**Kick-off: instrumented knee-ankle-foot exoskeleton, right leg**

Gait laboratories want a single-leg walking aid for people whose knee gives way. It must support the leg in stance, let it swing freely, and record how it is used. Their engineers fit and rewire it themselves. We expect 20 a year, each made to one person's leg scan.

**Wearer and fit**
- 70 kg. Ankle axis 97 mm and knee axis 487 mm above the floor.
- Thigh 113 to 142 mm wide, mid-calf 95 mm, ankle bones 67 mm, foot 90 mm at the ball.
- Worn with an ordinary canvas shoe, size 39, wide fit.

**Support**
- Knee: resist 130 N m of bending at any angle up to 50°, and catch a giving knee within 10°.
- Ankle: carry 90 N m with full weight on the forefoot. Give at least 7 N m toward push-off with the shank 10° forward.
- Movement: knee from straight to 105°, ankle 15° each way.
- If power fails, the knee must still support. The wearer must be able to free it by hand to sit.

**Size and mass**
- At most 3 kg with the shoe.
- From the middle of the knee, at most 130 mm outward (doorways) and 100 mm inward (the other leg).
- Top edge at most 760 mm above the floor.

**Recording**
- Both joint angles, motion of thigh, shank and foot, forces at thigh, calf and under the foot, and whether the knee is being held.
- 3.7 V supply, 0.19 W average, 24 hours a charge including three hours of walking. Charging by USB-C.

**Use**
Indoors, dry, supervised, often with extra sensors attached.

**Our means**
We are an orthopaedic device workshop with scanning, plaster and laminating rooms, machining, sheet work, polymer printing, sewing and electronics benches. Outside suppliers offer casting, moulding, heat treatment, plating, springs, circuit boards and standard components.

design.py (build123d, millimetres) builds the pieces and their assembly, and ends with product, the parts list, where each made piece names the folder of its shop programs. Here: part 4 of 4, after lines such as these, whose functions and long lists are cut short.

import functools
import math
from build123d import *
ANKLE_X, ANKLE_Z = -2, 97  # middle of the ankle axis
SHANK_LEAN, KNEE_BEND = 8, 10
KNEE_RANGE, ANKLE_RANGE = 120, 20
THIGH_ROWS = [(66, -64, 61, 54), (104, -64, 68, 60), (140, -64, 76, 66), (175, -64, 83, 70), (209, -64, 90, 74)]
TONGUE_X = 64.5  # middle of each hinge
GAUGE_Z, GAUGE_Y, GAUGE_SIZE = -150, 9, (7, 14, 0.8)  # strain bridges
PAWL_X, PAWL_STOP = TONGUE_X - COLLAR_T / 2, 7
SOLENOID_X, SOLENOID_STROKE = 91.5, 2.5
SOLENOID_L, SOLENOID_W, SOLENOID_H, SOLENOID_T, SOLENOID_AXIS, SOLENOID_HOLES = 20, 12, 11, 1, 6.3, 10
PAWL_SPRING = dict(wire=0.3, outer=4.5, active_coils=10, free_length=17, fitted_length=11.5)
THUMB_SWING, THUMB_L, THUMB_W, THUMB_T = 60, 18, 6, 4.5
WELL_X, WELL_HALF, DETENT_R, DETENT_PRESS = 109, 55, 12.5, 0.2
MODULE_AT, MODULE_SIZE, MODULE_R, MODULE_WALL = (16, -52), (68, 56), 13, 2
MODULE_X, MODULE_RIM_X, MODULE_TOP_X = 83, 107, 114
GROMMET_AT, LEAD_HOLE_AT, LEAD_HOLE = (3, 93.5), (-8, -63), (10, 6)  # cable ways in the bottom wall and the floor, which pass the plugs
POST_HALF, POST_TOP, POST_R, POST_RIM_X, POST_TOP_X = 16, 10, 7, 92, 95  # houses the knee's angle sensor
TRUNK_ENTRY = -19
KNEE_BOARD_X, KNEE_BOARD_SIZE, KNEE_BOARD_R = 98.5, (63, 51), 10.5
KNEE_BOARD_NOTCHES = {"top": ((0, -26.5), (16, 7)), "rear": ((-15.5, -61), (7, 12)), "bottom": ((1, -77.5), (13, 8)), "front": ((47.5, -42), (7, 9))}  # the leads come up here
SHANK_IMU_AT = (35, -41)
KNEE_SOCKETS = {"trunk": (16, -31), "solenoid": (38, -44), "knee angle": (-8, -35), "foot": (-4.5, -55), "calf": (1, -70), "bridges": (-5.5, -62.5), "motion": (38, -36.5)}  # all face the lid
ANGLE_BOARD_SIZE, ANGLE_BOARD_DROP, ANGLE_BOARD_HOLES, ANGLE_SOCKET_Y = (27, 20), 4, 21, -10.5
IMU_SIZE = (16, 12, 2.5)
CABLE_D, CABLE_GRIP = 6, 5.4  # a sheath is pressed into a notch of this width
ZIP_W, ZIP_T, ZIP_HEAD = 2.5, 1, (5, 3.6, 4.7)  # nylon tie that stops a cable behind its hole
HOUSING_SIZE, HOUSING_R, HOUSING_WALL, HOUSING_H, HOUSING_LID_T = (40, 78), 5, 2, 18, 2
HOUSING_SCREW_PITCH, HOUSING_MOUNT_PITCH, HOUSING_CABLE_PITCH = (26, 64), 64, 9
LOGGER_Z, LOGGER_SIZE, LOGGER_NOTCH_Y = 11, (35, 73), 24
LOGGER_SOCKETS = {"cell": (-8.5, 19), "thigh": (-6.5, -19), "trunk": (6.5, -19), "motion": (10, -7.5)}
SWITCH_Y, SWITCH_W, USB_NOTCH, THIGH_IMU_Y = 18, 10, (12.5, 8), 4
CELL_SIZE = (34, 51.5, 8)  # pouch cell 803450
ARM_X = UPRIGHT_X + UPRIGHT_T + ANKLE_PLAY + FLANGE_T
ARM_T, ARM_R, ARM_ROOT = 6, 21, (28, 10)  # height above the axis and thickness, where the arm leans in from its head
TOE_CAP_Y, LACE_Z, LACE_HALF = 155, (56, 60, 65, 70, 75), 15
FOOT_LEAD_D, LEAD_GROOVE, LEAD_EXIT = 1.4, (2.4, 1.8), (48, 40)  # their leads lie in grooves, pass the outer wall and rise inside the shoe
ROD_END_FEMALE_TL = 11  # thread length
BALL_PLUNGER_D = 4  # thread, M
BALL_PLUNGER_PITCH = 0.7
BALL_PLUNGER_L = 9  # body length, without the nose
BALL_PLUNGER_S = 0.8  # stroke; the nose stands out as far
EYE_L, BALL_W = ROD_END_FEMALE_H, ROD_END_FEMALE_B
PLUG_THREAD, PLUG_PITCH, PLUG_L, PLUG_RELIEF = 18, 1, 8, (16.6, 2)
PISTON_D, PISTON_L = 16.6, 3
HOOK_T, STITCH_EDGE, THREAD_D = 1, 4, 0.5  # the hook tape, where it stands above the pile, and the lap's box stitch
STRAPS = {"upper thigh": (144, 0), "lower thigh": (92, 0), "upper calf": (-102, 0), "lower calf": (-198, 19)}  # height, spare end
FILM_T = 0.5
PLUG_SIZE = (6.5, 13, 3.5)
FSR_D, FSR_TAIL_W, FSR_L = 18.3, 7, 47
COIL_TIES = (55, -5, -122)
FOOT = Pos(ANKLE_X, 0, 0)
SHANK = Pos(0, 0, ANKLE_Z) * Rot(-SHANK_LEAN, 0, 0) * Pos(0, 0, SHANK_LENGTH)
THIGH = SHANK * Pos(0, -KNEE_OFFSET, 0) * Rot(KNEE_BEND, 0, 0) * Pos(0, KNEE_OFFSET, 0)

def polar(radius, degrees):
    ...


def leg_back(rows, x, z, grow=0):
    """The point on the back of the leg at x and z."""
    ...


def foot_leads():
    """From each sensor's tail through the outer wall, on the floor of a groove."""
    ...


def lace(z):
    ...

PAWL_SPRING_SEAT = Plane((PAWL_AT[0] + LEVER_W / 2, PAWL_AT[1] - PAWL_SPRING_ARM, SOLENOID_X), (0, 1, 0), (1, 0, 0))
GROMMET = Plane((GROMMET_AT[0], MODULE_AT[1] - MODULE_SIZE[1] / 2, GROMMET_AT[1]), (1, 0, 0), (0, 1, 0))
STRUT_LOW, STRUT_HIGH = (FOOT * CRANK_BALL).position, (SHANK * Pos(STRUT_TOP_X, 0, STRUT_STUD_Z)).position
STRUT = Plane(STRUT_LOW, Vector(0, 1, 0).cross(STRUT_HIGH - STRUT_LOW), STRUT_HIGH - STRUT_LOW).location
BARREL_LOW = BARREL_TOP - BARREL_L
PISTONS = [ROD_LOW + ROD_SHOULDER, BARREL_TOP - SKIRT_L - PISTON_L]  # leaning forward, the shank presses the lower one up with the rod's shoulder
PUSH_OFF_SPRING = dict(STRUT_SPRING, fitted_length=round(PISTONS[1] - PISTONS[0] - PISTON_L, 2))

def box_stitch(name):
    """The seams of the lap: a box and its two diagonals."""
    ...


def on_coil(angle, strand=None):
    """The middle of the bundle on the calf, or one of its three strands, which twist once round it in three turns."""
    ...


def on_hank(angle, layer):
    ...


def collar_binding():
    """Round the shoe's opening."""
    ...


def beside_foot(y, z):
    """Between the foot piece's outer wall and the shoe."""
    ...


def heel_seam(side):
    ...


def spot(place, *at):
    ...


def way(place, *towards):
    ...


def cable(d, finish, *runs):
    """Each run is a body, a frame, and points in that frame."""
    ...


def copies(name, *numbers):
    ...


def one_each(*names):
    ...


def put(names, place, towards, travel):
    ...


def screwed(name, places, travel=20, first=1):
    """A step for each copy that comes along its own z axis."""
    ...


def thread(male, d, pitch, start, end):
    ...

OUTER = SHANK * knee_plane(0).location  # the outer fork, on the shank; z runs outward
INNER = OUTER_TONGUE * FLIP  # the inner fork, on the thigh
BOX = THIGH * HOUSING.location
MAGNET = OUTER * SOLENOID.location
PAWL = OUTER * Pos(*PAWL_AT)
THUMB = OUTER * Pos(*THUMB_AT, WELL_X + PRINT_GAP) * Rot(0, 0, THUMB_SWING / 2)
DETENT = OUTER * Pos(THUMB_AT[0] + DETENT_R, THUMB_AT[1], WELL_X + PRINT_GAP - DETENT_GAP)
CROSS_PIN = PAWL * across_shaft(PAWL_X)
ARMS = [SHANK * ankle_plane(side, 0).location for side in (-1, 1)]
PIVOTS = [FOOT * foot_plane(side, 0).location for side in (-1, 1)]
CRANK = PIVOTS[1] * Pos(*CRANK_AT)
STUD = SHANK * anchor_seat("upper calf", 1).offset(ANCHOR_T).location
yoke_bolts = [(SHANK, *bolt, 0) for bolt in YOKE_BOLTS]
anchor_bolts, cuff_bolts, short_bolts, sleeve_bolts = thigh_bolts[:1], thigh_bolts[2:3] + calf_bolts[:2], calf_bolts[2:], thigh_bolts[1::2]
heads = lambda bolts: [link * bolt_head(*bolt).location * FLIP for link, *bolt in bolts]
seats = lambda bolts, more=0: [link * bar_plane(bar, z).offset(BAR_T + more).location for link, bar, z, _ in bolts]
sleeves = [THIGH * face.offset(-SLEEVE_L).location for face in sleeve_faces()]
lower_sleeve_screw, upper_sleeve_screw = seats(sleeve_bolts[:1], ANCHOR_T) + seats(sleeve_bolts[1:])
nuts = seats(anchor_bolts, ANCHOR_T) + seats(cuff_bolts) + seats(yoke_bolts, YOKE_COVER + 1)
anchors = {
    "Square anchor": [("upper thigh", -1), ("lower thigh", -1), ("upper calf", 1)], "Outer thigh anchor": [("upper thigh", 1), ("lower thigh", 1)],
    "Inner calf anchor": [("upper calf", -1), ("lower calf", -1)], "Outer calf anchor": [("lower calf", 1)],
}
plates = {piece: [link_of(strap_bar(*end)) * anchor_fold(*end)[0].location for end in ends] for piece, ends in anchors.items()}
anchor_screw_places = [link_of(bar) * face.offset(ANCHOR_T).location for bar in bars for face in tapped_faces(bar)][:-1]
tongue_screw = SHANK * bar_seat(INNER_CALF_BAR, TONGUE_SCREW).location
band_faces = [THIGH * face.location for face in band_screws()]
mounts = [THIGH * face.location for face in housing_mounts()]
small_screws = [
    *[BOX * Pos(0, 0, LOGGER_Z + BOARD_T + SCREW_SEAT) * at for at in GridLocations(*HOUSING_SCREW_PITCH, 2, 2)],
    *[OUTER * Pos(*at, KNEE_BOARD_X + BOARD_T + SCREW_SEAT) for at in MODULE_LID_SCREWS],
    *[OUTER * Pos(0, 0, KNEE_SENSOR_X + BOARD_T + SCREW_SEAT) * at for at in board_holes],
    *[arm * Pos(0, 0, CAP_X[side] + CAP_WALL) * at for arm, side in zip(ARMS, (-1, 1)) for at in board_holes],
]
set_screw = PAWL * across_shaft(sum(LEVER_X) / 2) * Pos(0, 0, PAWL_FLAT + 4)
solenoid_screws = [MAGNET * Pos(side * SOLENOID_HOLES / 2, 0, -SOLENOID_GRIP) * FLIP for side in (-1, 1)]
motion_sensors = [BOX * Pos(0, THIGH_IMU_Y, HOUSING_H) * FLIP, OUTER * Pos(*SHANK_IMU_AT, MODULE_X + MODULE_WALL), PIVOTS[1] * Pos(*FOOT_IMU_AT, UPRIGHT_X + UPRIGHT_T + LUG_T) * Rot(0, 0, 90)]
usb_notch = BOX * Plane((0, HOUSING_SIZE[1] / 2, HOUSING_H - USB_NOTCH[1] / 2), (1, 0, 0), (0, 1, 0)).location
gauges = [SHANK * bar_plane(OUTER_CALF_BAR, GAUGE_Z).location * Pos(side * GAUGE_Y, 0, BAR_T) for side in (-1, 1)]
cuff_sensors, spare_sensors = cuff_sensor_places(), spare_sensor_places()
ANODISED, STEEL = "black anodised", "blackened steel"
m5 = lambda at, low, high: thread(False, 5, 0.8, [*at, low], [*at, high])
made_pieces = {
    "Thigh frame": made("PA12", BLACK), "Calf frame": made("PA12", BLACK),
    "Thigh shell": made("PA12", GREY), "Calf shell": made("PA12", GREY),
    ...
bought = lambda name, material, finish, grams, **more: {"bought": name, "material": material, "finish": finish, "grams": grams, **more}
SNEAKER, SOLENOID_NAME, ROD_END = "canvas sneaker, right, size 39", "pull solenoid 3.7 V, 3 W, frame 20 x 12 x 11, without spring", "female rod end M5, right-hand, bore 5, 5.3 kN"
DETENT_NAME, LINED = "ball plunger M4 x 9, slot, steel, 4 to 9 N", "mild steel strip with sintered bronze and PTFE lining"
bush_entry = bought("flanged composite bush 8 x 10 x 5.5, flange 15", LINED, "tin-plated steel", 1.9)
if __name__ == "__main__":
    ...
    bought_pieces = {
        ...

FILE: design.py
        "Knee bush": bush_entry, "Pawl bush": bush_entry, "Strut bush": bush_entry,
        "Lock bush": bought("flanged composite bush 10 x 12 x 7, flange 18, cut to 5.5", LINED, "tin-plated steel", 2.48),
        "Ankle bush": bought("flanged composite bush 10 x 12 x 7, flange 18", LINED, "tin-plated steel", 2.87),
        "Knee washer": bought("shim ring 8 x 14 x 1, steel, DIN 988", "steel", "steel", 0.8),
        "Lock washer": bought("shim ring 10 x 16 x 1, steel, DIN 988", "steel", "steel", 0.96),
        "Detent body": bought(DETENT_NAME, "mild steel", STEEL, 0.67, threads=[thread(True, BALL_PLUNGER_D, BALL_PLUNGER_PITCH, [0, 0, -BALL_PLUNGER_L], [0, 0, 0])]),
        "Detent ball": bought(DETENT_NAME, "hardened steel", "hardened steel", 0.064),
        "Light pipe": bought("panel light pipe 3 x 7", "PC", "clear", 0.06),
        "USB cover": bought("silicone blanking plug for a 12.5 x 8 cut-out, 2 mm panel", "silicone", "#45463f rubber", 0.5, flexible=True),
        "Rod end": bought(ROD_END, "zinc steel", STEEL, 12.2, threads=[m5((0, 0), -EYE_L, ROD_END_FEMALE_TL - EYE_L)]),
        "Rod end ball": bought(ROD_END, "bearing steel", "chrome", 3.8),
        "Solenoid frame": bought(SOLENOID_NAME, "zinc steel", "zinc steel", 4.5, threads=[thread(False, 2, 0.4, [side * SOLENOID_HOLES / 2, 0, 0], [side * SOLENOID_HOLES / 2, 0, SOLENOID_T]) for side in (-1, 1)]),
        "Solenoid coil": bought(SOLENOID_NAME, "copper wire", "black tape", 5.7),
        "Solenoid plunger": bought(SOLENOID_NAME, "nickel-plated steel", "steel", 2.1),
        "Grommet": bought("rubber grommet for a 12 mm hole, 12 x 8, 2 mm panel", "rubber", "black rubber", 0.95, flexible=True),
        "Cell": bought("lithium polymer pouch cell 803450, 3.7 V, 1500 mAh, with protection board and thermistor", "foil pouch, lithium polymer", "silver foil", 28),
        "Force sensor": bought("film force sensor 18 mm, 0.2 to 100 N", "PET", "#5f7f6a plastic", 0.4, flexible=True),
        "Cuff sensor": bought("film force sensor 14 mm, short tail, 0.2 to 20 N", "PET", "#5f7f6a plastic", 0.2, flexible=True),
        "Sensor plug": bought("keyed crimp plug for film tails, 2 poles", "PBT", "#b9bcb0 plastic", 0.4),
        "Motion sensor": bought("potted six-axis inertial sensor module, 3.3 V, I2C, five leads with address select", "epoxy", "black plastic", 0.9),
        "Strain bridge": bought("foil strain gauge, full bridge 1 kilohm, coated", "polyimide", "#3a2a18 plastic", 0.1),
        "Cable tie": bought("hook-and-loop cable tie 18 mm", "fabric", "#101014 fabric", 1),
        "Sneaker sole": bought(SNEAKER, "rubber", "#e6e2d6 rubber", 210),
        "Sneaker toe cap": bought(SNEAKER, "rubber", "#e6e2d6 rubber", 15),
        "Sneaker upper": bought(SNEAKER, "fabric", "#1f2750 fabric", 60),
    }

    # Supply rails
    #   Cell, 3.7 V, 1.5 A: fuse and main switch on the logger board; trunk cable, with two return cores, to the knee board and the solenoid.
    #   3.3 V, 0.1 A, from a regulator on each of the two boards. USB, 5 V, 0.25 A, charges the cell while its thermistor allows.
    # Solenoid: transistor and diode on the knee board. It gets 0.8 A until the pawl's sensor reads "out", which is once the wearer has eased the tooth, then 0.3 A to hold.
    #   A resistor holds the gate low, so the knee locks if the watchdog resets the processor or the switch is off; the thumb lever then frees it.
    # Logger board: four thigh sensors and one spare (thigh cable), thigh motion sensor (its own lead), the knee board's I2C bus (trunk cable).
    #   Lamp and buzzer warn of a low cell, and of a pawl that is not in at heel strike or not out before the swing.
    # Knee board, which converts all that it reads: knee angle, pawl, calf sensor and two spares (calf cable), ankle angle, heel and forefoot (foot cable), both strain bridges.
    #   Shank and foot motion sensors share its bus: one socket ties the address lead low, the other high.
    PALE, RED, DARK = "#d9cfc2 rubber", "#c8202c rubber", "black rubber"
    notch = lambda side: [(side * HOUSING_CABLE_PITCH / 2, y, HOUSING_H - CABLE_D / 2 - 0.1) for y in (-27, -36, -45)]
    mouth = lambda name, dx, dy: (LOGGER_SOCKETS[name][0] + dx, LOGGER_SOCKETS[name][1] + dy, LOGGER_Z + 3)
    notches = {"trunk": "top", "knee angle": "top", "foot": "rear", "bridges": "rear", "calf": "bottom", "solenoid": "front", "motion": "front"}

    def plugged(name, du=0):
        """From a plug on the knee board, down through its notch."""
        socket, way_up = (Vector(at) + Vector(du, du) for at in (KNEE_SOCKETS[name], KNEE_BOARD_NOTCHES[notches[name]][0]))
        way_up += (Vector(MODULE_AT) - way_up).normalized() * 1.5
        return [(at.X, at.Y, KNEE_BOARD_X + height) for at, height in ((socket, 4), ((socket + way_up) / 2, 8.5), (way_up, 3), (way_up, -2))]

    fan, branch, sleeve_end, splice = (10, -77, 126), tuple(on_coil(COIL_TIES[0] - 8)), (68, -3, -308), (77, 10, -380)
    calf_sleeve = [(-2, -67, -147), (5, -68, -161)]
    entry = [(u, TRUNK_ENTRY, POST_RIM_X - CABLE_D / 2 - 0.1) for u in (-26, -17, -9)]
    lead_hole = lambda du: [(LEAD_HOLE_AT[0] + du, LEAD_HOLE_AT[1], x) for x in (88, MODULE_X - 1)]
    plug_end = lambda run, lift=0: (0, 2 - PLUG_SIZE[1] - run, 2.2 + lift)
    tail_end = lambda run: (0, FSR_L + run, FILM_T / 2)
    on_thigh = lambda *places: [leg_back(THIGH_ROWS, x, z, 5) for x, z in places]
    thigh_leads = [  # a shrink sleeve lies between the first two places
        ("#4f8a3c rubber", on_thigh((-41, 144), (-32, 139), (-10, 127))), ("#d98a1c rubber", on_thigh((-27, 120), (-15, 122), (-4, 124))),
        ("#9aa040 rubber", on_thigh((10, 138))), ("#3a56c0 rubber", on_thigh((56, 138), (46, 141), (32, 142), (18, 136))),
    ]
    cables = [
        cable(CABLE_D, PALE, ("thigh", BOX, *notch(-1)), ("thigh", THIGH, (76, -60, 58), *[on_hank(a, -1) for a in range(20, -201, -44)], (58, -90, 66), (46, -84, 94), (28, -79, 113), fan)),
        # The trunk is tied at the hank's top; from there a free loop, longest on the straight knee, hangs outside the hinge down to the post
        cable(CABLE_D, PALE, ("thigh", BOX, *notch(1)), ("thigh", THIGH, *[on_hank(a, (a - 110) / 340) for a in range(110, 471, 45)]), ("shank", SHANK, (62, -100, 22), (68, -88, -14), (78, -70, -27), (87, -56, -22)), ("shank", OUTER, *entry)),
        cable(3 * CABLE_D, "#101014 fabric", ("thigh", THIGH, on_hank(6, 0), on_hank(32, 0))),
        cable(ZIP_W, "white plastic", ("thigh", THIGH, *[on_hank(112, 0) + Vector(*polar(11, a), 0) for a in range(0, 361, 60)], on_hank(112, 0) + Vector(-16, -8, 2))),  # the tie at its top
        cable(1.8, "#3a56c0 rubber", ("thigh", THIGH, on_hank(112, -1), (49, -88, 62), (45, -84, 70), (50, -80, 76))),
        *[cable(1.8, colour, ("thigh", at, plug_end(0), plug_end(2, 0.5)), ("thigh", THIGH, *via, fan)) for at, (colour, via) in zip(cuff_sensors, thigh_leads)],
        *[cable(4.5, RED, ("thigh", THIGH, *via[:2])) for _, via in thigh_leads if via[1:]],
        cable(1.8, RED, ("thigh", THIGH, fan, *on_thigh((20, 129), (32, 129), (40, 125)))),
        cable(1.8, RED, ("thigh", THIGH, fan, (30, -79, 108), (50, -70, 75), (55, -58, 45)), ("shank", spare_sensors[0], tail_end(12), tail_end(0))),
        cable(CABLE_D, PALE, ("shank", OUTER * GROMMET.location, (0, 0, 9), (0, 0, 0), (0, 0, -7)), ("shank", SHANK, (80, -34, -110), (63, -54, -149), (48, -64, -178), *[on_coil(a, a) for a in range(COIL_TIES[0] + 10, COIL_TIES[0] + 1081, 30)])),
        cable(1.8, DARK, ("shank", cuff_sensors[4], plug_end(0), plug_end(8, 1)), ("shank", SHANK, calf_sleeve[0])),
        cable(4.5, RED, ("shank", SHANK, *calf_sleeve)),
        cable(1.8, RED, ("shank", SHANK, calf_sleeve[1], (18, -71, -178), branch)),
        cable(1.8, "#a02850 rubber", ("shank", SHANK, on_coil(-5), (20, -62, -221), (-5, -61, -226), on_coil(185))),
        cable(1.8, "#4f8a3c rubber", ("shank", SHANK, on_coil(150), (-35, -52, -196), (-39, -46, -208), on_coil(185))),
        cable(1.8, "#4f8a3c rubber", ("shank", SHANK, on_coil(30), (53, -46, -198), (58, -40, -208), on_coil(-5))),
        cable(1.8, RED, ("shank", SHANK, branch, (48, -58, -160), (58, -46, -128), (68, -42, -118), (72, -43, -140)), ("shank", spare_sensors[1], tail_end(12), tail_end(0))),
        cable(1.8, RED, ("shank", SHANK, branch, (52, -54, -170), (66, -38, -125), (80, -26, -108), (88, -20, -140)), ("shank", spare_sensors[2], tail_end(12), tail_end(0))),
        cable(1.8, DARK, ("shank", SHANK, branch, (56, -50, -172), (72, -32, -130), (85, -22, -112), (93, -16, -145)), ("shank", spare_sensors[2], tail_end(10), tail_end(0))),
        *[cable(5, colour, ("shank", at, tail_end(-6), tail_end(18))) for at, colour in zip(spare_sensors, (DARK, RED, RED))],
        cable(5, RED, ("shank", SHANK, (52, -53, -150), (58, -46, -128))),
        *[cable(1.8, colour, ("shank", SHANK, branch, (54 + dx, -52, -168), (64 + dx, -42, -128), (74 + dx, -34, -104), (80 + dx, -30, -128), (78 + dx, -30, -160), (70, -36, -176), branch)) for colour, dx in ((RED, 0), (DARK, 5))],  # slack of the spare leads
        *[cable(4.5, RED, ("shank", SHANK, *ends)) for ends in ([(80, -30, -132), (79, -30, -150)], [(47, -58, -174), (52, -54, -166)])],
        cable(2.5, DARK, ("shank", OUTER, *plugged("bridges", 1.5), *lead_hole(2)), ("shank", SHANK, (77, -26, -76), (78, -22, -110), (77, -14, -127)), ("shank", gauges[0], (0, 13, 2), (0, 7, 1))),
        cable(1, DARK, ("shank", gauges[0], (0, 7, 1), (GAUGE_Y, 9, 1)), ("shank", gauges[1], (0, 7, 1))),
        cable(3.5, DARK, ("shank", OUTER, *plugged("foot", -1), *lead_hole(-1.5)), ("shank", SHANK, (76, -31, -78), (78, -26, -125), (72, -19, -200), (68, -16, -245), (65, -12, -288), sleeve_end)),
        cable(3, PALE, ("shank", SHANK, sleeve_end, (75, 4, -320), (82, 8, -341), splice)),
        *[cable(1.2, RED, ("shank", SHANK, splice, (66, 6 + 2 * k, -376), (58, 1.5 * k, -360)), ("shank", ARMS[1], (1.5 * k, 24, ARM_X + ARM_T + 2.5), (1.3 * k, 13, ARM_X + ARM_T + 3.5))) for k in (-1, 0, 1)],
        *[
            cable(FOOT_LEAD_D, RED, ("shank", SHANK, splice, *loop), ("foot", FOOT, (56, wall.Y - 8, 68), *(beside_foot(wall.Y, z) for z in (56, 44, 30, 20)), *(tail + (wall - tail) * share + Vector(0, 0, LEAD_GROOVE[0] / 2) for share in (0.8, 0.6, 0.3, 0))))
            for loop, (tail, wall) in zip([[(92, 10, -402), (94, 10, -420), (76, 18, -424)], [(71, 10, -402), (82, 10, -428), (80, 16, -441), (66, 26, -430)]], foot_leads())
        ],
        cable(1.8, RED, ("shank", SHANK, splice, (80, 8, -404), (70, 18, -416)), ("foot", motion_sensors[2], (-IMU_SIZE[0] / 2 - 5, 0, 3), (-IMU_SIZE[0] / 2, 0, 1.5))),
        *[cable(1.2, colour, ("shank", MAGNET, (du - 4, 3, 9.5), (du - 5, 3, 13)), ("shank", OUTER, *plugged("solenoid", 0.6 * du)[::-1])) for colour, du in ((RED, -1), (DARK, 1))],
        cable(1.2, RED, ("thigh", BOX, (-12, CELL_SIZE[1] / 2, 5), (-15, 27, 8), (-16, LOGGER_NOTCH_Y, LOGGER_Z + 1), mouth("cell", -6, 1.25), mouth("cell", -3, 1.25))),
        cable(1.2, DARK, ("thigh", BOX, (-10, CELL_SIZE[1] / 2, 5), (-14, 26.5, 8), (-15, LOGGER_NOTCH_Y, LOGGER_Z + 1), mouth("cell", -7, -1.25), mouth("cell", -3, -1.25))),
        cable(1, "#d8c21c rubber", ("thigh", BOX, (-11, CELL_SIZE[1] / 2, 6), (-14.5, 27, 8.5), (-15.5, LOGGER_NOTCH_Y + 1, LOGGER_Z + 1), mouth("cell", -6.5, 0), mouth("cell", -3, 0))),  # thermistor
        # Bare cores, from the end of each sheath or from a sensor to their plug
        *[cable(3, DARK, ("thigh", BOX, notch(side)[0], mouth(name, 0, -3))) for side, name in ((-1, "thigh"), (1, "trunk"))],
        cable(2, DARK, ("thigh", BOX, (IMU_SIZE[0] / 2, THIGH_IMU_Y, HOUSING_H - 1.5), (14, THIGH_IMU_Y - 2, HOUSING_H - 2), mouth("motion", 6, 1), mouth("motion", 3, 0))),
        cable(3, DARK, ("shank", OUTER, entry[-1], (-2, -23, 88.5), (1, -29, 90), *plugged("trunk", 1)[::-1])),
        cable(2.5, DARK, ("shank", OUTER, *plugged("calf")[:-1], (GROMMET_AT[0], -72, GROMMET_AT[1] + 2))),
        cable(1.8, DARK, ("shank", OUTER, *plugged("knee angle", -1), (-3, -29, 89), (2, -22, 87), (0, ANGLE_SOCKET_Y - 3, 87))),
        cable(2, DARK, ("shank", OUTER, *plugged("motion"), (SHANK_IMU_AT[0] + IMU_SIZE[0] / 2, SHANK_IMU_AT[1], MODULE_X + 4))),
        *[cable(THREAD_D, "#3a3a3e fabric", (body, link, *seam)) for name, (z, _) in STRAPS.items() for body, link in [("thigh", THIGH) if z > 0 else ("shank", SHANK)] for seam in box_stitch(name)],
        *[cable(3.5, "#e6e2d6 fabric", ("foot", FOOT, *lace(z))) for z in LACE_Z],  # shoe lace
        cable(4, "#59607c fabric", ("foot", FOOT, *collar_binding())),
        *[cable(2, "#59607c fabric", ("foot", FOOT, *heel_seam(side))) for side in (-1, 1)],
    ]

    UP, DOWN, X_UP, X_DOWN, Y_UP = (0, 0, 1), (0, 0, -1), (1, 0, 0), (-1, 0, 0), (0, 1, 0)
    group = lambda name, *steps: {"group": name, "steps": list(steps)}
    first = lambda name: {"put": [name]}
    laid = lambda names, how="threaded": {"put": names, "in_place": how}
    anchor_copies = {f"{piece}-{k + 1}": end for piece, ends in anchors.items() for k, end in enumerate(ends)}
    anchors_of = lambda *straps: [copy for copy, (name, _) in anchor_copies.items() if name in straps]
    order = [
        group("inner tongue", first("Inner calf bar-1"), put(["Knee pin-1"], INNER, UP, 25), put(["Knee washer-1"], INNER, DOWN, 15), put(["Tongue screw-1"], tongue_screw, UP, 12)),
        group("inner cover", first("Inner thigh bar-1"), put(["Knee bush-2"], INNER, DOWN, 15)),
        group(
            "inner hinge", first("Hinge cheek-1"), put(["Knee bush-1", "Stop dowel-1"], INNER, UP, 25), put(["@inner tongue"], INNER, UP, 40), put(["@inner cover"], INNER, UP, 40),
            put(copies("Hinge screw", 1, 2), INNER, UP, 25), put(["Knee pad-1"], INNER, DOWN, 15),
        ),
        group("thigh bar", first("Outer thigh bar-1"), put(copies("Ratchet dowel", 1, 2), OUTER, DOWN, 15)),
        group(
            "ratchet", first("Ratchet-1"), put(["Sensor pin-1"], OUTER, UP, 25), put(["Lock washer-1"], OUTER, DOWN, 15), put(["Sensor magnet-1"], OUTER, UP, 10),
            put(["@thigh bar"], OUTER, UP, 20), put(copies("Ratchet screw", 1, 2), OUTER, UP, 20),
        ),
        group("pawl", first("Pawl-1"), put(["Pawl shaft-1"], OUTER, UP, 25), put(["Pawl pin-1"], CROSS_PIN, UP, 20)),
        group("outer cover", first("Outer calf bar-1"), put(["Lock bush-2", "Pawl bush-2"], OUTER, DOWN, 15), *screwed("Strain bridge", gauges, 10)),
        group(
            "outer hinge", first("Lock body-1"), put(["Lock bush-1", "Pawl bush-1", "Stop dowel-2", "Block dowel-1"], OUTER, UP, 25), put(["@ratchet"], OUTER, UP, 40), put(["@pawl"], OUTER, UP, 40), put(["@outer cover"], OUTER, UP, 80),
            put(copies("Hinge screw", 3, 4), OUTER, UP, 25), put(["Knee pad-2"], OUTER, DOWN, 15),
        ),
        group("thigh shell", first("Thigh shell-1"), *screwed("Band insert", band_faces, 10), *[put([f"Cuff sensor-{k + 1}"], at, DOWN, 12) for k, at in enumerate(cuff_sensors[:4])]),
        group(
            "thigh cuff", first("Thigh frame-1"), *screwed("Housing insert", mounts, 10), put(["@thigh shell"], THIGH, Y_UP, 130),
            *[put([f"Cuff sleeve-{k + 1}"], at, DOWN, 15) for k, at in enumerate(sleeves)], *screwed("Band screw", band_faces),
        ),
        group("calf shell", first("Calf shell-1"), put(["Cuff sensor-5"], cuff_sensors[4], DOWN, 12)),
        group("yoke", first("Ankle yoke-1"), *[put([f"Ankle bush-{k + 1}"], arm, DOWN, 12) for k, arm in enumerate(ARMS)]),
        group(
            "foot", first("Foot piece-1"), *[put([f"Ankle nut-{k + 1}"], pivot, DOWN, 12) for k, pivot in enumerate(PIVOTS)], put(["Crank bush-1"], CRANK, DOWN, 20),
            put(copies("Force sensor", 1, 2), FOOT, UP, 30), put(["Insole-1"], FOOT, Y_UP, 250), put(["Motion sensor-3"], PIVOTS[1], UP, 10),
        ),
        group("solenoid", {"put": one_each("Solenoid frame", "Solenoid coil", "Solenoid plunger")}, put(["Link pin-1"], OUTER, DOWN, 12)),
        group("release lever", first("Release lever-1"), put(["Lever insert-1"], set_screw, UP, 8), put(["Pawl magnet-1"], OUTER, UP, 8)),
        group(
            "module lid", first("Module lid-1"), put(one_each("Detent body", "Detent ball"), OUTER, DOWN, 15), put(["Thumb lever-1"], OUTER, UP, 35), {"put": ["Thumb clip-1"], "path": [way(OUTER, -11, 0, 0), way(OUTER, 0, 0, -30)]},
        ),
        group("housing lid", first("Housing lid-1"), put(["Motion sensor-1"], BOX, DOWN, 12), put(["Light pipe-1"], BOX, UP, 12)),
        group("strut guide", first("Strut nose-1"), put(["Strut tube-1"], STRUT, DOWN, 25), put(["Strut bush-1"], STRUT, DOWN, 12)),
        group(
            "strut", first("Strut rod-1"), put(["Strut piston-1"], STRUT, UP, 100), put(["Push off spring-1"], STRUT, UP, 100), put(["Strut piston-2"], STRUT, UP, 30), put(["Lock nut-1"], STRUT, UP, 15),
            put(["@strut guide"], STRUT, DOWN, 180), put(["Strut barrel-1"], STRUT, UP, 120), put(["Strut cap-1"], STRUT, UP, 30), put(["Jam nut-1"], STRUT, DOWN, 20),
            put(["Rod end-1", "Rod end ball-1"], STRUT, DOWN, 20), put(["Rod end-2", "Rod end ball-2"], STRUT, UP, 20),
        ),
        first("Calf frame-1"),
        put(["@calf shell"], SHANK, Y_UP, 120),
        put(["@inner hinge"], SHANK, X_DOWN, 60),
        put(["@outer hinge"], SHANK, X_UP, 60),
        put(["@yoke"], SHANK, DOWN, 130),
        put(["@thigh cuff"], THIGH, UP, 140),
        *[  # in through the cuff's open front, and then outward into their pockets
            {"put": [f"{name}-{k + 1}"], "path": [way(at, 0, 0, 35), way(SHANK, 0, 60, 0)]}
            for name, bolts in (("Anchor bolt", anchor_bolts), ("Cuff bolt", cuff_bolts), ("Yoke bolt", yoke_bolts)) for k, at in enumerate(heads(bolts))
        ],
        *screwed("Cuff nut", heads(short_bolts), 12), *screwed("Short bolt", seats(short_bolts)),
        *[step for piece, places in plates.items() for step in screwed(piece, places, 25)], *screwed("Anchor screw", anchor_screw_places, 12),
        put(["Lower sleeve screw-1"], lower_sleeve_screw, UP, 20), put(["Upper sleeve screw-1"], upper_sleeve_screw, UP, 20),
        *screwed("Yoke washer", seats(yoke_bolts)), *screwed("Dome nut", nuts),
        put(["@foot"], SHANK, DOWN, 60),
        *screwed("Ankle pin", PIVOTS), *[put([f"Ankle pad-{k + 1}"], pivot, DOWN, 10) for k, pivot in enumerate(PIVOTS)],
        put(["Sensor magnet-2"], ARMS[1], UP, 10), put(["Angle board-2"], ARMS[1], UP, 15),
        put(["Inner ankle cap-1"], ARMS[0], UP, 15), put(["Outer ankle cap-1"], ARMS[1], UP, 15), *screwed("Lid screw", small_screws[10:], 15, 11),
        put(["Module case-1"], OUTER, UP, 55), put(copies("Module screw", 1, 2), OUTER, UP, 40), put(["Grommet-1"], OUTER, (0, -1, 0), 10), put(["Motion sensor-2"], OUTER, UP, 30),
        put(["@release lever"], OUTER, UP, 40), put(["Set screw-1"], set_screw, UP, 14), laid(copies("Cable stop", 1, 2), "tied"),
        put(["@solenoid"], OUTER, UP, 30), *screwed("Solenoid screw", solenoid_screws, 14), put(["Pawl spring-1"], OUTER, UP, 25),
        put(["Angle board-1"], OUTER, UP, 25), put(["Sensor cap-1"], OUTER, UP, 25), put(["Knee board-1"], OUTER, UP, 25), put(["@module lid"], OUTER, UP, 35),
        put(copies("Lid screw", *range(5, 11)), OUTER, UP, 20),

        put(["@strut"], SHANK, X_UP, 35), put(["Crank bolt-1"], CRANK, UP, 25), put(["Strut spacer-1"], SHANK, (0, -1, 0), 25), put(["Strut screw-1"], STUD, UP, 35),
        put(["Housing-1"], BOX, UP, 20), put(copies("Housing screw", 1, 2), BOX, UP, 25), put(["Cell-1"], BOX, UP, 25), put(["Logger board-1"], BOX, UP, 20),
        put(["@housing lid"], BOX, UP, 20), put(copies("Lid screw", 1, 2, 3, 4), BOX, UP, 20), put(["USB cover-1"], usb_notch, UP, 8),
        *screwed("Sensor plug", cuff_sensors, 12),
        put(["Thigh liner-1"], THIGH, Y_UP, 120), put(["Calf liner-1"], SHANK, Y_UP, 110), put(["Yoke pad-1"], SHANK, X_DOWN, 25),
        *[laid([f"{name.capitalize()} {piece}-1"]) for name in STRAPS for piece in ("strap", "hook tape")],
        *[put([f"Force sensor-{k + 3}"], SHANK, (0, -1, 0), 30) for k in range(3)], laid(copies("Cable tie", 1, 2, 3), "wound"),
        laid(one_each("Sneaker sole", "Sneaker upper", "Sneaker toe cap"), "tied"),  # the shoe is one bought thing, pulled over the foot piece and laced
    ]

    bodies = {
        "foot": [
            *one_each("Foot piece", "Sneaker sole", "Sneaker upper", "Sneaker toe cap", "Insole", "Crank bush", "Crank bolt", "Rod end ball"),
            *[f"{name}-{n}" for name in ("Ankle pin", "Ankle nut", "Ankle pad", "Force sensor") for n in (1, 2)], "Sensor magnet-2", "Motion sensor-3",
        ],
        "shank": [
            *one_each("Ankle yoke", "Inner ankle cap", "Outer ankle cap", "Calf frame", "Calf shell", "Calf liner", "Inner calf bar", "Outer calf bar", "Lock body", "Block dowel", "Knee pin", "Knee washer"),
            *one_each("Module case", "Module lid", "Detent body", "Sensor cap", "Knee board", "Solenoid frame", "Solenoid coil", "Grommet", "Pawl spring", "Strut screw", "Strut spacer", "Upper calf strap", "Lower calf strap"),
            *one_each("Upper calf hook tape", "Lower calf hook tape", "Yoke pad", "Tongue screw"),
            *[f"{name}-{n}" for name in ("Ankle bush", "Lock bush", "Pawl bush", "Module screw", "Solenoid screw", "Angle board", "Strain bridge", "Short bolt", "Cuff nut", "Cable stop") for n in (1, 2)],
            *copies("Hinge screw", 3, 4), *copies("Cuff bolt", 2, 3), *anchors_of("upper calf", "lower calf"), *copies("Anchor screw", *range(7, 15)),
            *copies("Yoke bolt", 1, 2, 3, 4), *copies("Yoke washer", 1, 2, 3, 4), *copies("Dome nut", *range(3, 9)), *copies("Lid screw", *range(5, 15)),
            *copies("Force sensor", 3, 4, 5), *copies("Cable tie", 1, 2, 3), "Stop dowel-2", "Knee pad-2", "Rod end ball-2", "Cuff sensor-5", "Sensor plug-5", "Motion sensor-2",
        ],
        "thigh": [
            *one_each("Thigh frame", "Thigh shell", "Thigh liner", "Inner thigh bar", "Outer thigh bar", "Hinge cheek", "Ratchet", "Sensor pin", "Sensor magnet", "Stop dowel", "Knee pad"),
            *one_each("Housing", "Housing lid", "Light pipe", "USB cover", "Cell", "Logger board", "Motion sensor", "Upper thigh strap", "Lower thigh strap"),
            *one_each("Anchor bolt", "Cuff bolt", "Upper sleeve screw", "Lower sleeve screw", "Upper thigh hook tape", "Lower thigh hook tape"),
            *[f"{name}-{n}" for name in ("Knee bush", "Hinge screw", "Ratchet screw", "Ratchet dowel", "Housing insert", "Housing screw", "Cuff sleeve", "Dome nut") for n in (1, 2)],
            *[f"{name}-{n}" for name in ("Band insert", "Band screw", "Lid screw", "Cuff sensor", "Sensor plug") for n in (1, 2, 3, 4)],
            *anchors_of("upper thigh", "lower thigh"), *copies("Anchor screw", *range(1, 7)), "Lock washer-1",
        ],
        "pawl": [*one_each("Pawl", "Pawl shaft", "Pawl pin", "Release lever", "Lever insert", "Set screw"), "Pawl magnet-1"],
        "plunger": one_each("Solenoid plunger", "Link pin"),
        "thumb lever": one_each("Thumb lever", "Thumb clip"),
        "detent ball": ["Detent ball-1"],
        "strut rod": one_each("Strut rod", "Rod end", "Jam nut", "Lock nut"),
        "strut barrel": [*one_each("Strut barrel", "Strut nose", "Strut cap", "Strut tube", "Strut bush"), "Rod end-2"],
        "lower piston": ["Strut piston-1", "Push off spring-1"],
        "upper piston": ["Strut piston-2"],
    }

    joined = lambda how, host, *guests: [[guest, host, how] for guest in guests]
    joins = [  # inserts are melted in, not pressed cold; liners, pads, insole, sensors and cell lie on adhesive tape that peels off
        *joined("press", "Foot piece-1", *copies("Ankle nut", 1, 2), "Crank bush-1"), *joined("press", "Ankle yoke-1", *copies("Ankle bush", 1, 2)),
        *joined("press", "Hinge cheek-1", "Knee bush-1", "Stop dowel-1"), *joined("press", "Inner thigh bar-1", "Knee bush-2"), *joined("press", "Inner calf bar-1", "Knee pin-1"),
        *joined("press", "Lock body-1", "Lock bush-1", "Pawl bush-1", "Stop dowel-2", "Block dowel-1"), *joined("press", "Outer calf bar-1", "Lock bush-2", "Pawl bush-2"),
        *joined("press", "Ratchet-1", "Sensor pin-1"), *joined("press", "Outer thigh bar-1", *copies("Ratchet dowel", 1, 2)), *joined("press", "Pawl pin-1", "Pawl-1", "Pawl shaft-1"),
        *joined("press", "Solenoid plunger-1", "Link pin-1"), *joined("press", "Strut tube-1", "Strut bush-1"),
        ["Lever insert-1", "Release lever-1", "press"], *joined("press", "Thigh shell-1", *copies("Band insert", 1, 2, 3, 4)), *joined("press", "Thigh frame-1", *copies("Housing insert", 1, 2), *copies("Cuff sleeve", 1, 2)),
        *joined("glue", "Foot piece-1", "Insole-1", "Motion sensor-3", *copies("Force sensor", 1, 2), *copies("Ankle pad", 1, 2)),
        *joined("glue", "Thigh shell-1", "Thigh liner-1", *copies("Cuff sensor", 1, 2, 3, 4)), *joined("glue", "Calf shell-1", "Calf liner-1", "Cuff sensor-5"),
        *joined("glue", "Outer calf bar-1", *copies("Strain bridge", 1, 2)), *joined("glue", "Strut nose-1", "Strut tube-1"),
        ["Knee pad-1", "Hinge cheek-1", "glue"], ["Knee pad-2", "Lock body-1", "glue"], ["Yoke pad-1", "Ankle yoke-1", "glue"],
        ["Sensor magnet-1", "Sensor pin-1", "glue"], ["Sensor magnet-2", "Ankle pin-2", "glue"], ["Pawl magnet-1", "Release lever-1", "glue"],
        ["Cell-1", "Housing-1", "glue"], *joined("glue", "Housing lid-1", "Motion sensor-1", "Light pipe-1"), ["Motion sensor-2", "Module case-1", "glue"], ["Grommet-1", "Module case-1", "snap"], ["USB cover-1", "Housing-1", "press"],
        *[[f"Sensor plug-{n}", f"Cuff sensor-{n}", "crimp"] for n in range(1, 6)],
        *[[f"{name.capitalize()} hook tape-1", f"{name.capitalize()} strap-1", "sew"] for name in STRAPS],
    ]

    ankle_range, knee_range = [-ANKLE_RANGE - SHANK_LEAN, ANKLE_RANGE - SHANK_LEAN], [-KNEE_BEND, KNEE_RANGE - KNEE_BEND]
    spring = lambda copy, place, length, low, high: {"copy": copy, "from": [low, spot(place, 0, 0, 0)], "to": [high, spot(place, 0, 0, length)]}
    product = {
        "name": "Instrumented knee-ankle-foot exoskeleton with stance lock",
        "yearly": 20,
        "pieces": {**{name: {"folder": name.lower().replace(" ", "_"), **entry} for name, entry in made_pieces.items()}, **bought_pieces},
        "bodies": bodies,
        "joins": joins,
        # The dowels carry the locked knee without play, so each pair is screwed together, reamed as one, marked and kept as a set
        "tolerances": {"together": [["Lock body", "Outer calf bar"], ["Ratchet", "Outer thigh bar"]]},
        # "load" is the wearer's leg, which moves ankle and knee. The pawl stops bending only: the knee straightens without a release
        "joints": [
            {"name": "ankle", "type": "hinge", "on": "foot", "moves": "shank", "at": [ANKLE_X, 0, ANKLE_Z], "axis": [-1, 0, 0], "range": ankle_range, "holds_by": "load"},  # + leans forward
            {"name": "knee", "type": "hinge", "on": "shank", "moves": "thigh", "at": spot(OUTER, 0, 0, 0), "axis": [1, 0, 0], "range": knee_range, "after": {"release": SOLENOID_STROKE}, "holds_by": "load"},
            {"name": "release", "type": "slide", "on": "shank", "moves": "plunger", "at": spot(MAGNET, 0, 0, SOLENOID_AXIS), "axis": way(MAGNET, -1, 0, 0), "range": [0, SOLENOID_STROKE]},
            {"name": "pawl", "type": "hinge", "on": "shank", "moves": "pawl", "at": spot(PAWL, 0, 0, TONGUE_X), "axis": [1, 0, 0], "range": [0, PAWL_STOP]},
            {"name": "free", "type": "hinge", "on": "shank", "moves": "thumb lever", "at": spot(THUMB, 0, 0, 0), "axis": [-1, 0, 0], "range": [0, THUMB_SWING], "holds_by": ["Detent ball-1", "Thumb lever-1"]},
            {"name": "detent", "type": "slide", "on": "shank", "moves": "detent ball", "at": spot(DETENT, 0, 0, 0), "axis": [-1, 0, 0], "range": [0, BALL_PLUNGER_S - DETENT_PRESS]},
            {"name": "strut eye", "type": "ball", "on": "foot", "moves": "strut rod", "at": tuple(STRUT_LOW), "axis": way(STRUT, 0, 0, 1), "range": {"tilt": [-27, 12], "lean": [-0.5, 0.5], "turn": [-5, 5]}},  # between the ankle's stops
            {"name": "strut", "type": "slide", "on": "strut rod", "moves": "strut barrel", "at": spot(STRUT, 0, 0, PISTONS[0]), "axis": way(STRUT, 0, 0, 1), "range": [-11, 22]},  # likewise
            {"name": "lower piston", "type": "slide", "on": "strut barrel", "moves": "lower piston", "at": spot(STRUT, 0, 0, PISTONS[0]), "axis": way(STRUT, 0, 0, 1), "range": [BARREL_LOW + PLUG_L - PISTONS[0], 11]},
            {"name": "upper piston", "type": "slide", "on": "strut barrel", "moves": "upper piston", "at": spot(STRUT, 0, 0, PISTONS[1]), "axis": way(STRUT, 0, 0, 1), "range": [-16, 0]},
        ],
        "loops": [{"between": ["strut barrel", "shank"], "type": "ball", "at": tuple(STRUT_HIGH), "axis": [1, 0, 0]}],
        "followers": [
            {"joint": "pawl", "between": ["Release lever-1", "Link pin-1", "Thumb lever-1"], "toward": -1},
            {"joint": "detent", "between": ["Detent ball-1", "Thumb lever-1"], "toward": -1},
            {"joint": "lower piston", "between": ["Strut piston-1", "Strut rod-1", "Strut nose-1"], "toward": -1},
            {"joint": "upper piston", "between": ["Strut piston-2", "Lock nut-1", "Strut cap-1"], "toward": 1},
        ],
        "stops": [
            *[{"joint": "ankle", "at": end, "between": ["Ankle yoke-1", "Foot piece-1"]} for end in ankle_range],
            *[{"joint": "knee", "at": end, "between": ["Ratchet-1", "Stop dowel-2"]} for end in knee_range],
            {"joint": "pawl", "at": PAWL_STOP, "between": ["Release lever-1", "Module case-1"]},
            *[{"joint": "free", "at": end, "between": ["Thumb lever-1", "Module lid-1"]} for end in (0, THUMB_SWING)],
            {"joint": "release", "at": SOLENOID_STROKE, "between": ["Solenoid plunger-1", "Solenoid frame-1"]},
        ],
        "springs": [
            spring("Pawl spring-1", OUTER * PAWL_SPRING_SEAT.location, PAWL_SPRING["fitted_length"], "pawl", "shank"),
            spring("Push off spring-1", STRUT * Pos(0, 0, PISTONS[0] + PISTON_L), PUSH_OFF_SPRING["fitted_length"], "lower piston", "upper piston"),
        ],
        "drives": [{"joint": "release", "by": ["Solenoid frame-1", "Solenoid plunger-1"], "rated": 0.9, "peak": 4, "speed": 80}],  # at the start and at the end of its stroke; the only drive
        "cables": cables,
        "order": order,
        "show": [
            {"move": {"ankle": -20}, "seconds": 0.6},
            {"move": {"ankle": 10}, "seconds": 1},
            {"move": {"release": SOLENOID_STROKE}, "seconds": 0.2},
            {"move": {"knee": 50, "ankle": -14}, "seconds": 0.8},
            {"move": {"knee": -8, "ankle": -10}, "seconds": 0.7},
            {"move": {"free": THUMB_SWING}, "seconds": 0.3},
            {"move": {"knee": 95, "ankle": 8}, "seconds": 1.2},
            {"move": {"knee": 0, "ankle": 0}, "seconds": 1.1},
            {"move": {"free": 0, "release": 0}, "seconds": 0.3},
        ],
        "stands": False,  # it is worn
        "spec": {
            "grams": 2300,
            "volts": 3.7, "watts": 0.19, "run_hours": 24,  # 0.15 W of logging all day, and the solenoid's 0.3 W through three hours of walking
            "loads": [  # a 70 kg wearer on this leg: on the last tooth, where a stride gives 30 N m, and on the forefoot against the ankle's stop
                {"joint": "knee", "newton_metres": 130}, {"joint": "ankle", "newton_metres": 90},
            ],
        },
    }
